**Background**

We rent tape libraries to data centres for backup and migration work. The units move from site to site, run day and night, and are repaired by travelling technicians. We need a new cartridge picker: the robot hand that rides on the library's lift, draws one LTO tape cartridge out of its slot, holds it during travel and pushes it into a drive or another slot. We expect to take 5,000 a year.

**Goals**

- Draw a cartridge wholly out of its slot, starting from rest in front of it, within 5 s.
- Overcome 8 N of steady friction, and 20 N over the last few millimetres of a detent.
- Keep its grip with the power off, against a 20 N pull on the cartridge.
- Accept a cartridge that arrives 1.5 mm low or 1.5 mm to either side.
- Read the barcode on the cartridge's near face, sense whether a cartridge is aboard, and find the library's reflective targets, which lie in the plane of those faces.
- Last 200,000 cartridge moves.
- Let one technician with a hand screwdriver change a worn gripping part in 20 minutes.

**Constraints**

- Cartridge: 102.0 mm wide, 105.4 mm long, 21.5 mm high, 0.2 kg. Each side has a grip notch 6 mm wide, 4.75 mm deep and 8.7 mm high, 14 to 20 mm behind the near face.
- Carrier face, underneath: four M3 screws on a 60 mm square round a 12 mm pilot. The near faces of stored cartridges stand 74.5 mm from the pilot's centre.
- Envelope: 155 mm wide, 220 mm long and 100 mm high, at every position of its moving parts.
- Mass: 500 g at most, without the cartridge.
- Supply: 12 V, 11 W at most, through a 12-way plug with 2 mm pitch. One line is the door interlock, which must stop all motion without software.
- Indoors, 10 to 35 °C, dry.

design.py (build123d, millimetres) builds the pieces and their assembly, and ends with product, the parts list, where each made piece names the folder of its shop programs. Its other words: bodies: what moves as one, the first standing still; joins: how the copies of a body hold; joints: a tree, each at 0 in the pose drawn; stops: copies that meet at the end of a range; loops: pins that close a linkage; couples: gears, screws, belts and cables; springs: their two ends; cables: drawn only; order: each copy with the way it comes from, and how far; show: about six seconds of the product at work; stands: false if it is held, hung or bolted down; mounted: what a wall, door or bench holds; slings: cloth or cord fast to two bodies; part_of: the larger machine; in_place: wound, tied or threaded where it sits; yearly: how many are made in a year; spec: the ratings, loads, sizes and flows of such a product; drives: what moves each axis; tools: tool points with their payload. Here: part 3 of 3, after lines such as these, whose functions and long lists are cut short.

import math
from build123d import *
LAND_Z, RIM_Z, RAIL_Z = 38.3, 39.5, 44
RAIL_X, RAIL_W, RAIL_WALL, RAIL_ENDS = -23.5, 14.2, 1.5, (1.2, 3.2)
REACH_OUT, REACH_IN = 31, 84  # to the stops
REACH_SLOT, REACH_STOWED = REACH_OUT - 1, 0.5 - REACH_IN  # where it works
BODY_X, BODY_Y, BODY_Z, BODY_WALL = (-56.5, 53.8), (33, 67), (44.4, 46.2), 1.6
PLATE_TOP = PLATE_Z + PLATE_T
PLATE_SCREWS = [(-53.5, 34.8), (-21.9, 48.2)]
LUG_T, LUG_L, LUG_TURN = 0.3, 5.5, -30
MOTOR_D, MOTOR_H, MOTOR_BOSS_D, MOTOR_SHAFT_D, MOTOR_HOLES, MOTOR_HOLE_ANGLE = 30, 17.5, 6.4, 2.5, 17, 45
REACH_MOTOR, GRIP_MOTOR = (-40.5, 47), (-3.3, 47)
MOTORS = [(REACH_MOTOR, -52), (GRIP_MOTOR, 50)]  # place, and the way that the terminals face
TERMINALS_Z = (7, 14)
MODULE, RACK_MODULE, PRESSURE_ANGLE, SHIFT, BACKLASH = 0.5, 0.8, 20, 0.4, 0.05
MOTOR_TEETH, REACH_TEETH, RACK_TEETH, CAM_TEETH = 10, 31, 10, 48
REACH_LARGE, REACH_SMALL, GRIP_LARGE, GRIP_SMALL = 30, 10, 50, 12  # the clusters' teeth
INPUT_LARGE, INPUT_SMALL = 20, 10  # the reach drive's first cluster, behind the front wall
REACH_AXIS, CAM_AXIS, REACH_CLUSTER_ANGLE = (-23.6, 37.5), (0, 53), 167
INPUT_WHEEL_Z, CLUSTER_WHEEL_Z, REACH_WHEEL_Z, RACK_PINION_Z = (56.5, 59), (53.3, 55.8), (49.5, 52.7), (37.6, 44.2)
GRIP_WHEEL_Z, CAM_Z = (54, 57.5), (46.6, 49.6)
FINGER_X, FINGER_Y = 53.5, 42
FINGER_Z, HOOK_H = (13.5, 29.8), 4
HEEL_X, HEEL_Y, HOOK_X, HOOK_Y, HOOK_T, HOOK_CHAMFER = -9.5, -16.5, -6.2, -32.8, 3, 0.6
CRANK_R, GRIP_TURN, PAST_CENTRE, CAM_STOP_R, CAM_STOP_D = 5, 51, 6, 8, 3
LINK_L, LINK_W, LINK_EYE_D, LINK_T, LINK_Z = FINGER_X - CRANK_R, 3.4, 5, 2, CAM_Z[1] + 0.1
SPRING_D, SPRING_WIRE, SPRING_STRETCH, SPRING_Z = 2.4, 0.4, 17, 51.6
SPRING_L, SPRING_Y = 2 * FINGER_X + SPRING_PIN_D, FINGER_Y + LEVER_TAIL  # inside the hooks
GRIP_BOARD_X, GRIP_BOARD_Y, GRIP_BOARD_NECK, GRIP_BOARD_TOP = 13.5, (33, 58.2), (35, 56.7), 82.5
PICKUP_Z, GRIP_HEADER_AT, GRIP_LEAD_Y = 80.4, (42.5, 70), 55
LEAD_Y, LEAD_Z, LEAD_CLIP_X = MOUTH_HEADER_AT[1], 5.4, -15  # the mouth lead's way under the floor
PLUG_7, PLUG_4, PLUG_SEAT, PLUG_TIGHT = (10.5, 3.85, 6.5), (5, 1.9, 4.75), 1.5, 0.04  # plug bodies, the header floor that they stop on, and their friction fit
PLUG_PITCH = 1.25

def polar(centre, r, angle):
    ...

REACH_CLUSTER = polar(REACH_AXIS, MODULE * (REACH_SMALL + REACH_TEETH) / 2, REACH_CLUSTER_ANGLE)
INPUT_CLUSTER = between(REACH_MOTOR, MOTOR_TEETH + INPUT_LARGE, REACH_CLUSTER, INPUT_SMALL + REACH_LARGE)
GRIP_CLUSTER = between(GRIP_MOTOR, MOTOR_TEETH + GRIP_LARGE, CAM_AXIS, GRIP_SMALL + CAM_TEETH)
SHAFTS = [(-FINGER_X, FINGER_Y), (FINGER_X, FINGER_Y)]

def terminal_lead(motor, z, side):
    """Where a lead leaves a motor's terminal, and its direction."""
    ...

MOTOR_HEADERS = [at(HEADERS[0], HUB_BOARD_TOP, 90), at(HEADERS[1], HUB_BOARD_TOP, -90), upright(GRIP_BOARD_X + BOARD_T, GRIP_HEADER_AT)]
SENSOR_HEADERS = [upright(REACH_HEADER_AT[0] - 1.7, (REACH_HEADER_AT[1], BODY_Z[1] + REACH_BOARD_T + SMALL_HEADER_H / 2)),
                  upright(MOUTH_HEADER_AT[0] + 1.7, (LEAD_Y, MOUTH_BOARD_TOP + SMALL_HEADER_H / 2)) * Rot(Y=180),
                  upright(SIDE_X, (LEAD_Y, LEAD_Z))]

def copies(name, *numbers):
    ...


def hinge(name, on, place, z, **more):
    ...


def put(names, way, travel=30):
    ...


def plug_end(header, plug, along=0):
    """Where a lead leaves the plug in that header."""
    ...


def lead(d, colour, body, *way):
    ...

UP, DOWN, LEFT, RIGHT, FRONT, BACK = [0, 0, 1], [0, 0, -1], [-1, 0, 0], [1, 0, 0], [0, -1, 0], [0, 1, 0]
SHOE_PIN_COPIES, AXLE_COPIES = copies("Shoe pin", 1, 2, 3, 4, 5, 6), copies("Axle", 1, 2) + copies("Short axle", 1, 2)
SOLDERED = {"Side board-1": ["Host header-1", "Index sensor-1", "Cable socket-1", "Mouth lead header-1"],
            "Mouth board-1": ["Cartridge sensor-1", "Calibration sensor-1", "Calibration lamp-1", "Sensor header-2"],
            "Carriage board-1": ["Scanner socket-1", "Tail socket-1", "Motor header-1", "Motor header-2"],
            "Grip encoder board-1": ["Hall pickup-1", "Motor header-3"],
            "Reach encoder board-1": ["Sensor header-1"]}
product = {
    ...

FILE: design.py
    # The elevator carries the tray by its four inserts and is not part of this unit.
    # Stored cartridges stand 6 before the mouth, clear of tray and spine; one that is drawn in ends 1.3 inside it. Both places are short of the stops.
    # The side board's tail reaches 33 past their faces: it needs a free lane, 12 wide, to the left of the column that is served,
    # and the elevator has to draw the picker back by that much before it traverses or swivels.
    "joints": [
        {"name": "reach", "type": "slide", "on": "tray", "moves": "carriage", "at": [RAIL_X, FINGER_Y, RAIL_Z], "axis": FRONT, "range": [-REACH_IN, REACH_OUT]},
        hinge("reach gear", "carriage", REACH_AXIS, REACH_WHEEL_Z[0]),
        hinge("reach cluster", "carriage", REACH_CLUSTER, CLUSTER_WHEEL_Z[0]),
        hinge("input cluster", "carriage", INPUT_CLUSTER, INPUT_WHEEL_Z[0]),
        hinge("reach rotor", "carriage", REACH_MOTOR, PLATE_TOP),
        hinge("grip", "carriage", CAM_AXIS, CAM_Z[1], range=[-GRIP_TURN, PAST_CENTRE]),  # 0 is dead centre; past it, spring and load press the cam on its stop
        hinge("grip cluster", "carriage", GRIP_CLUSTER, GRIP_WHEEL_Z[0]),
        hinge("grip rotor", "carriage", GRIP_MOTOR, PLATE_TOP),
        hinge("left link", "grip", (-CRANK_R, CAM_AXIS[1]), LINK_Z + LINK_T / 2),
        hinge("right link", "grip", (CRANK_R, CAM_AXIS[1]), LINK_Z + LINK_T / 2),
        hinge("left finger", "carriage", SHAFTS[0], BODY_Z[0]),
        hinge("right finger", "carriage", SHAFTS[1], BODY_Z[0]),
    ],
    "loops": [{"between": [f"{side} link", f"{side} finger"], "at": [x, CAM_AXIS[1], LINK_Z + LINK_T / 2], "axis": UP} for side, x in (("left", -FINGER_X), ("right", FINGER_X))],
    "stops": [*[{"joint": "reach", "at": end, "between": ["Carriage body-1", "Tray-1"]} for end in (-REACH_IN, REACH_OUT)],
              *[{"joint": "grip", "at": end, "between": ["Grip cam-1", "Carriage body-1"]} for end in (-GRIP_TURN, PAST_CENTRE)]],

    "couples": [
        {"follows": "reach gear", "drive": "reach", "ratio": 360 / (math.pi * RACK_MODULE * RACK_TEETH), "between": ["Rack pinion-1", "Tray-1"]},
        {"follows": "reach cluster", "drive": "reach gear", "ratio": -REACH_TEETH / REACH_SMALL, "between": ["Reach cluster-1", "Reach gear-1"]},
        {"follows": "input cluster", "drive": "reach cluster", "ratio": -REACH_LARGE / INPUT_SMALL, "between": ["Input cluster-1", "Reach cluster-1"]},
        {"follows": "reach rotor", "drive": "input cluster", "ratio": -INPUT_LARGE / MOTOR_TEETH, "between": ["Motor pinion-1", "Input cluster-1"]},
        {"follows": "grip cluster", "drive": "grip", "ratio": -CAM_TEETH / GRIP_SMALL, "between": ["Grip cluster-1", "Grip cam-1"]},
        {"follows": "grip rotor", "drive": "grip cluster", "ratio": -GRIP_LARGE / MOTOR_TEETH, "between": ["Motor pinion-2", "Grip cluster-1"]},
    ],
    "springs": [{"copy": "Finger spring-1", "from": ["left finger", [-SPRING_L / 2, SPRING_Y, SPRING_Z]], "to": ["right finger", [SPRING_L / 2, SPRING_Y, SPRING_Z]]}],
    # Teeth, axles, journals, rail, deck, ledge and the side arm's hook get silicone grease.
    # Reach: 18.6 to 1 at 65% (three meshes at 90%, and the reach shaft's journals) onto a pinion of 4 mm radius. The bridge limits this motor to 0.5 A, or 11.4 mN m.
    # The guides pass 80%: 11 N reach the cartridge without a time limit, and 27 N for the few millimetres of a detent.
    # Grip: 20 to 1 at 80%. The bridge limits this motor to 0.25 A, which teeth, stop pin and links bear in a jam.
    "drives": [{"joint": "reach", "by": ["Reach motor-1", "Reach rotor-1"], "rated": 13.6, "peak": 34.5, "speed": 100, "brake": False},
               {"joint": "grip", "by": ["Grip motor-1", "Grip rotor-1"], "rated": 0.07, "peak": 0.09, "speed": 180, "brake": False}],
    "tools": [{"on": "Carriage body-1", "at": [0, FINGER_Y + HOOK_Y, FINGER_Z[0] + HOOK_H / 2], "payload_kg": 0.2}],
    # Rails: 12 V, 0.9 A at most, from the elevator on two pins of the host header, through a 2 A fuse; 5 V, 0.2 A, from a step-down converter on the side board.
    # Stop: the library's door loop and front button feed the header's RUN pin, which is the bridge's sleep pin; open, it cuts both motors.
    # Reach motor, 0.5 A: bridge A of the DRV8848 (1 A, 2 A peak) with its sense resistor, two flat cable cores a pole, carriage board, yellow and black lead.
    # The controller reads that resistor, and a resettable fuse on the carriage board cuts a stall that lasts. The plate's earth lead has a way of its own in the plug.
    # Grip motor, 0.25 A: bridge B with its sense resistor, two cores a pole, carriage board, six-core lead, grip encoder board, yellow and black lead.
    # Reach encoder: four-core lead, carriage board, flat cable, controller. Grip encoder: six-core lead, then the same way.
    # Scanner, by its flex tail, and grip home sensor: carriage board, flat cable, controller. Index sensor: on the side board, 5.4 from the motor plate's flag.
    # Cartridge and calibration sensors: mouth board, four-core lead under the floor, controller. There is no brake and no fan.
    "cables": [
        *[lead(1, colour, "carriage", terminal_lead(MOTORS[0], z, 1), ((-21.9, 47, way), BACK), ((-17, 60.5, way), (1, 1, 0)), ((GRIP_MOTOR[0], 63.1, way), RIGHT), ((14, 63.1, way), RIGHT),
               ((23, 55, way + 1), (0.3, -1, 0.1)), ((26.5, 41 + pin * PLUG_PITCH, way + 3.2), (0.2, -1, -0.2)), (plug_end(MOTOR_HEADERS[0], PLUG_7, pin * PLUG_PITCH), DOWN))
          for colour, z, way, pin in (("black", TERMINALS_Z[0], 64, -2), ("yellow", TERMINALS_Z[1], 65.3, -3))],
        *[lead(1, colour, "carriage", terminal_lead(MOTORS[1], z, -1), ((GRIP_BOARD_X, GRIP_LEAD_Y, PLATE_TOP + z), RIGHT)) for colour, z in zip(("black", "yellow"), TERMINALS_Z)],
        *[lead(1.1, colour, "carriage", (plug_end(SENSOR_HEADERS[0], PLUG_4, 2 * pair - 1), RIGHT), ((-29, 61 + pair, 48.6), (1, 0.4, 0)), ((-22, 64.3, 50 + 1.2 * pair), (1, 0, 0.5)), ((-8, 63.8, 55.4 + 1.2 * pair), RIGHT),
               ((17, 62, 56.9 + 1.2 * pair), (1, -0.3, 0)), ((24.7 + 1.2 * pair, 54, 61), (0.1, -1, 0.8)), ((25.4 + 2.2 * pair, 42 + 2 * pair, 68.4), (0.2, -1, -0.1)),
               (plug_end(MOTOR_HEADERS[0], PLUG_7, (0.5 + 2 * pair) * PLUG_PITCH), DOWN))
          for pair, colour in enumerate(("red", "grey"))],
        lead(1, "black", "carriage", ((*polar(PLATE_SCREWS[0], LUG_L, LUG_TURN), PLATE_TOP + 0.9), (*polar((0, 0), 1, LUG_TURN), 0)),  # grounds the plate and both cans
             *[((*polar(REACH_MOTOR, MOTOR_D / 2 + 0.8, turn), z), (*polar((0, 0), 1, turn + 90), rise)) for turn, z, rise in ((-90, 64.5, 0.7), (-55, 71.3, 0.1), (-15, 71, -0.2))],
             ((-17, 60.5, 66.6), (1, 1, 0)), ((GRIP_MOTOR[0], 63.1, 66.6), RIGHT), ((14, 63.1, 66.6), RIGHT), ((23, 55, 67.6), (0.3, -1, 0.1)),
             ((26.5, 39.5, 69.6), (0.2, -1, -0.2)), (plug_end(MOTOR_HEADERS[0], PLUG_7, -PLUG_PITCH), DOWN)),
        *[lead(1.1, "black", "carriage", (plug_end(MOTOR_HEADERS[2], PLUG_7, pin), RIGHT), ((40, 38.5 + pin / 2, 72), (1, -0.3, 0)), (plug_end(MOTOR_HEADERS[1], PLUG_7, -pin), DOWN))
          for pin in (-2.5 * PLUG_PITCH, -0.5 * PLUG_PITCH, 2.5 * PLUG_PITCH)],
        *[lead(0.8, colour, "tray", (plug_end(SENSOR_HEADERS[1], PLUG_4, -pin), LEFT),
               *[((x, LEAD_Y + pin + slack, LEAD_Z), LEFT) for x, slack in ((10, 8), (LEAD_CLIP_X + 5, 0))], (plug_end(SENSOR_HEADERS[2], PLUG_4, pin), LEFT))
          for pin, colour in zip((1.5, 0.5, -0.5, -1.5), ("black", "red", "grey", "white"))],
    ],
    # The leads come with their contacts crimped on; the reach plug's seven are pushed into its housing once the motor plate is down
    # The carriage is built and tried on the bench. It lifts off again once the spine, the side arm and the two fingers are unscrewed.
    "order": [
        {"put": ["Tray-1"]},
        put(copies("Insert", 1, 2, 3, 4), DOWN),
        {"group": "mouth board", "steps": [{"put": ["Mouth board-1"]}, put(["Cartridge sensor-1", "Sensor header-2"], UP), put(["Calibration sensor-1", "Calibration lamp-1"], DOWN), put(["Sensor plug-2"], LEFT)]},
        put(["@mouth board"], DOWN), put(copies("Mouth board screw", 1, 2), DOWN), put(["Lead clip-1"], DOWN),
        {"group": "carriage", "steps": [
            {"put": ["Carriage body-1"]}, put(SHOE_PIN_COPIES, DOWN), put(copies("Guide shoe", 1, 2, 3), DOWN), put(AXLE_COPIES, UP),
            {"group": "reach encoder", "steps": [{"put": ["Reach encoder board-1"]}, put(["Sensor header-1"], UP), put(["Sensor plug-1"], RIGHT)]},
            put(["@reach encoder"], UP), put(["Encoder screw-1"], UP),
            {"group": "linkage", "steps": [
                {"put": ["Grip cam-1"]}, put(copies("Link", 1, 2), UP), put(copies("Link pin", 1, 2), UP),
                *[step for n in (1, 2) for step in ({"group": f"lever {n}", "steps": [{"put": [f"Finger lever-{n}"]}, put([f"Finger shaft-{n}"], DOWN), put([f"Spring pin-{n}"], UP)]}, put([f"@lever {n}"], DOWN))],
                put(copies("Link pin", 3, 4), UP)]},
            put(["@linkage"], UP, 50), put(["Finger spring-1"], FRONT, 3),
            put(["Grip cluster-1"], UP),
            {"group": "reach shaft", "steps": [{"put": ["Rack pinion-1"]}, put(["Reach shaft-1"], UP)]},
            put(["@reach shaft"], DOWN, 40), put(["Reach gear-1"], UP), put(["Reach cluster-1"], UP), put(["Input cluster-1"], UP),
            {"group": "carriage board", "steps": [{"put": ["Carriage board-1"]}, put(SOLDERED["Carriage board-1"], UP), put(["Scanner-1"], UP), put(copies("Scanner screw", 1, 2), DOWN)]},
            put(["@carriage board"], UP), put(copies("Carriage board screw", 1, 2), UP),
            {"group": "motors", "steps": [
                {"put": ["Motor plate-1"]}, put(["Reach motor-1", "Reach rotor-1"], UP), put(["Grip motor-1", "Grip rotor-1"], UP, 40),
                put(copies("Motor screw", 1, 2, 3, 4), DOWN), put(copies("Motor pinion", 1, 2), DOWN), put(["Reach magnet-1"], DOWN), put(["Grip magnet-1"], UP),
                *[put(copies("Motor terminal", 2 * n + 1, 2 * n + 2), [*polar((0, 0), 1, turn), 0]) for n, (_, turn) in enumerate(MOTORS)]]},
            put(["@motors"], UP), put(["Earth lug-1"], UP), put(copies("Plate screw", 1, 2), UP, 40),
            {"group": "grip encoder", "steps": [{"put": ["Grip encoder board-1"]}, put(["Hall pickup-1"], LEFT), put(["Motor header-3"], RIGHT), put(["Motor plug-3"], RIGHT)]},
            put(["@grip encoder"], UP), put(copies("Motor plug", 1, 2), UP)]},
        put(["@carriage"], UP, 40),
        put(["Left finger-1", "Right finger-1"], FRONT, 60), put(["Finger screw-1"], LEFT), put(["Finger screw-2"], RIGHT),
        put(["Side arm-1"], RIGHT, 40), put(["Arm screw-1"], UP, 40),
        put(["Cover-1"], UP), put(copies("Cover screw", 1, 2), UP, 40),
        put(copies("Bracket", 1, 2), RIGHT), put(copies("Bracket screw", 1, 2), UP, 60), put(copies("Bracket screw", 3, 4), DOWN),
        {"group": "spine", "steps": [{"put": ["Spine-1"]}, put(["Corner post-1"], UP), put(["Post screw-1"], UP, 40), put(copies("Post bumper", 1, 2), UP)]},
        put(["@spine"], LEFT), put(copies("Spine screw", 1, 2, 3, 4), LEFT),
        {"group": "side board", "steps": [{"put": ["Side board-1"]}, put(SOLDERED["Side board-1"], RIGHT), put(["Label-1", "Tail strip-1"], RIGHT), put(["Sensor plug-3"], RIGHT)]},
        put(["@side board"], LEFT), put(copies("Side board screw", 1, 2, 3), LEFT), put(["Tail nut-1"], FRONT, 50), put(["Tail bolt-1"], LEFT),
        {"group": "flat cable", "steps": [{"put": ["Flat cable-1"]}, put(["Cable stiffener-1"], UP)]},
        {"put": ["@flat cable"], "in_place": "threaded"},  # bent into place and plugged at both ends
        put(["Cable clip-1"], UP),
    ],
    # Open, run out to the slot, shut on the cartridge, draw it in; push it out again, let go, push it home with the open heels, and draw back.
    "show": [{"move": {"grip": -GRIP_TURN}, "seconds": 0.5}, {"move": {"reach": REACH_SLOT}, "seconds": 0.7}, {"move": {"grip": PAST_CENTRE}, "seconds": 0.5},
             {"move": {"reach": REACH_STOWED}, "seconds": 1.8}, {"move": {"reach": REACH_SLOT - 3}, "seconds": 1.8}, {"move": {"grip": -GRIP_TURN}, "seconds": 0.5},
             {"move": {"reach": REACH_SLOT}, "seconds": 0.3}, {"move": {"reach": 0}, "seconds": 0.6}, {"move": {"grip": 0}, "seconds": 0.4}],
    "stands": False,
    "mounted": ["Tray-1"],
    "spec": {"grams": 430, "size": [139, 178, 88], "volts": 12, "watts": 11, "mates": [["Insert-1", "M3"]],
             "loads": [{"on": f"{name} finger-1", "newtons": 10, "way": FRONT, "at": [side * (FINGER_X - 4.5), FINGER_Y + HOOK_Y, FINGER_Z[0] + HOOK_H / 2]}
                       for name, side in (("Left", -1), ("Right", 1))]},
}
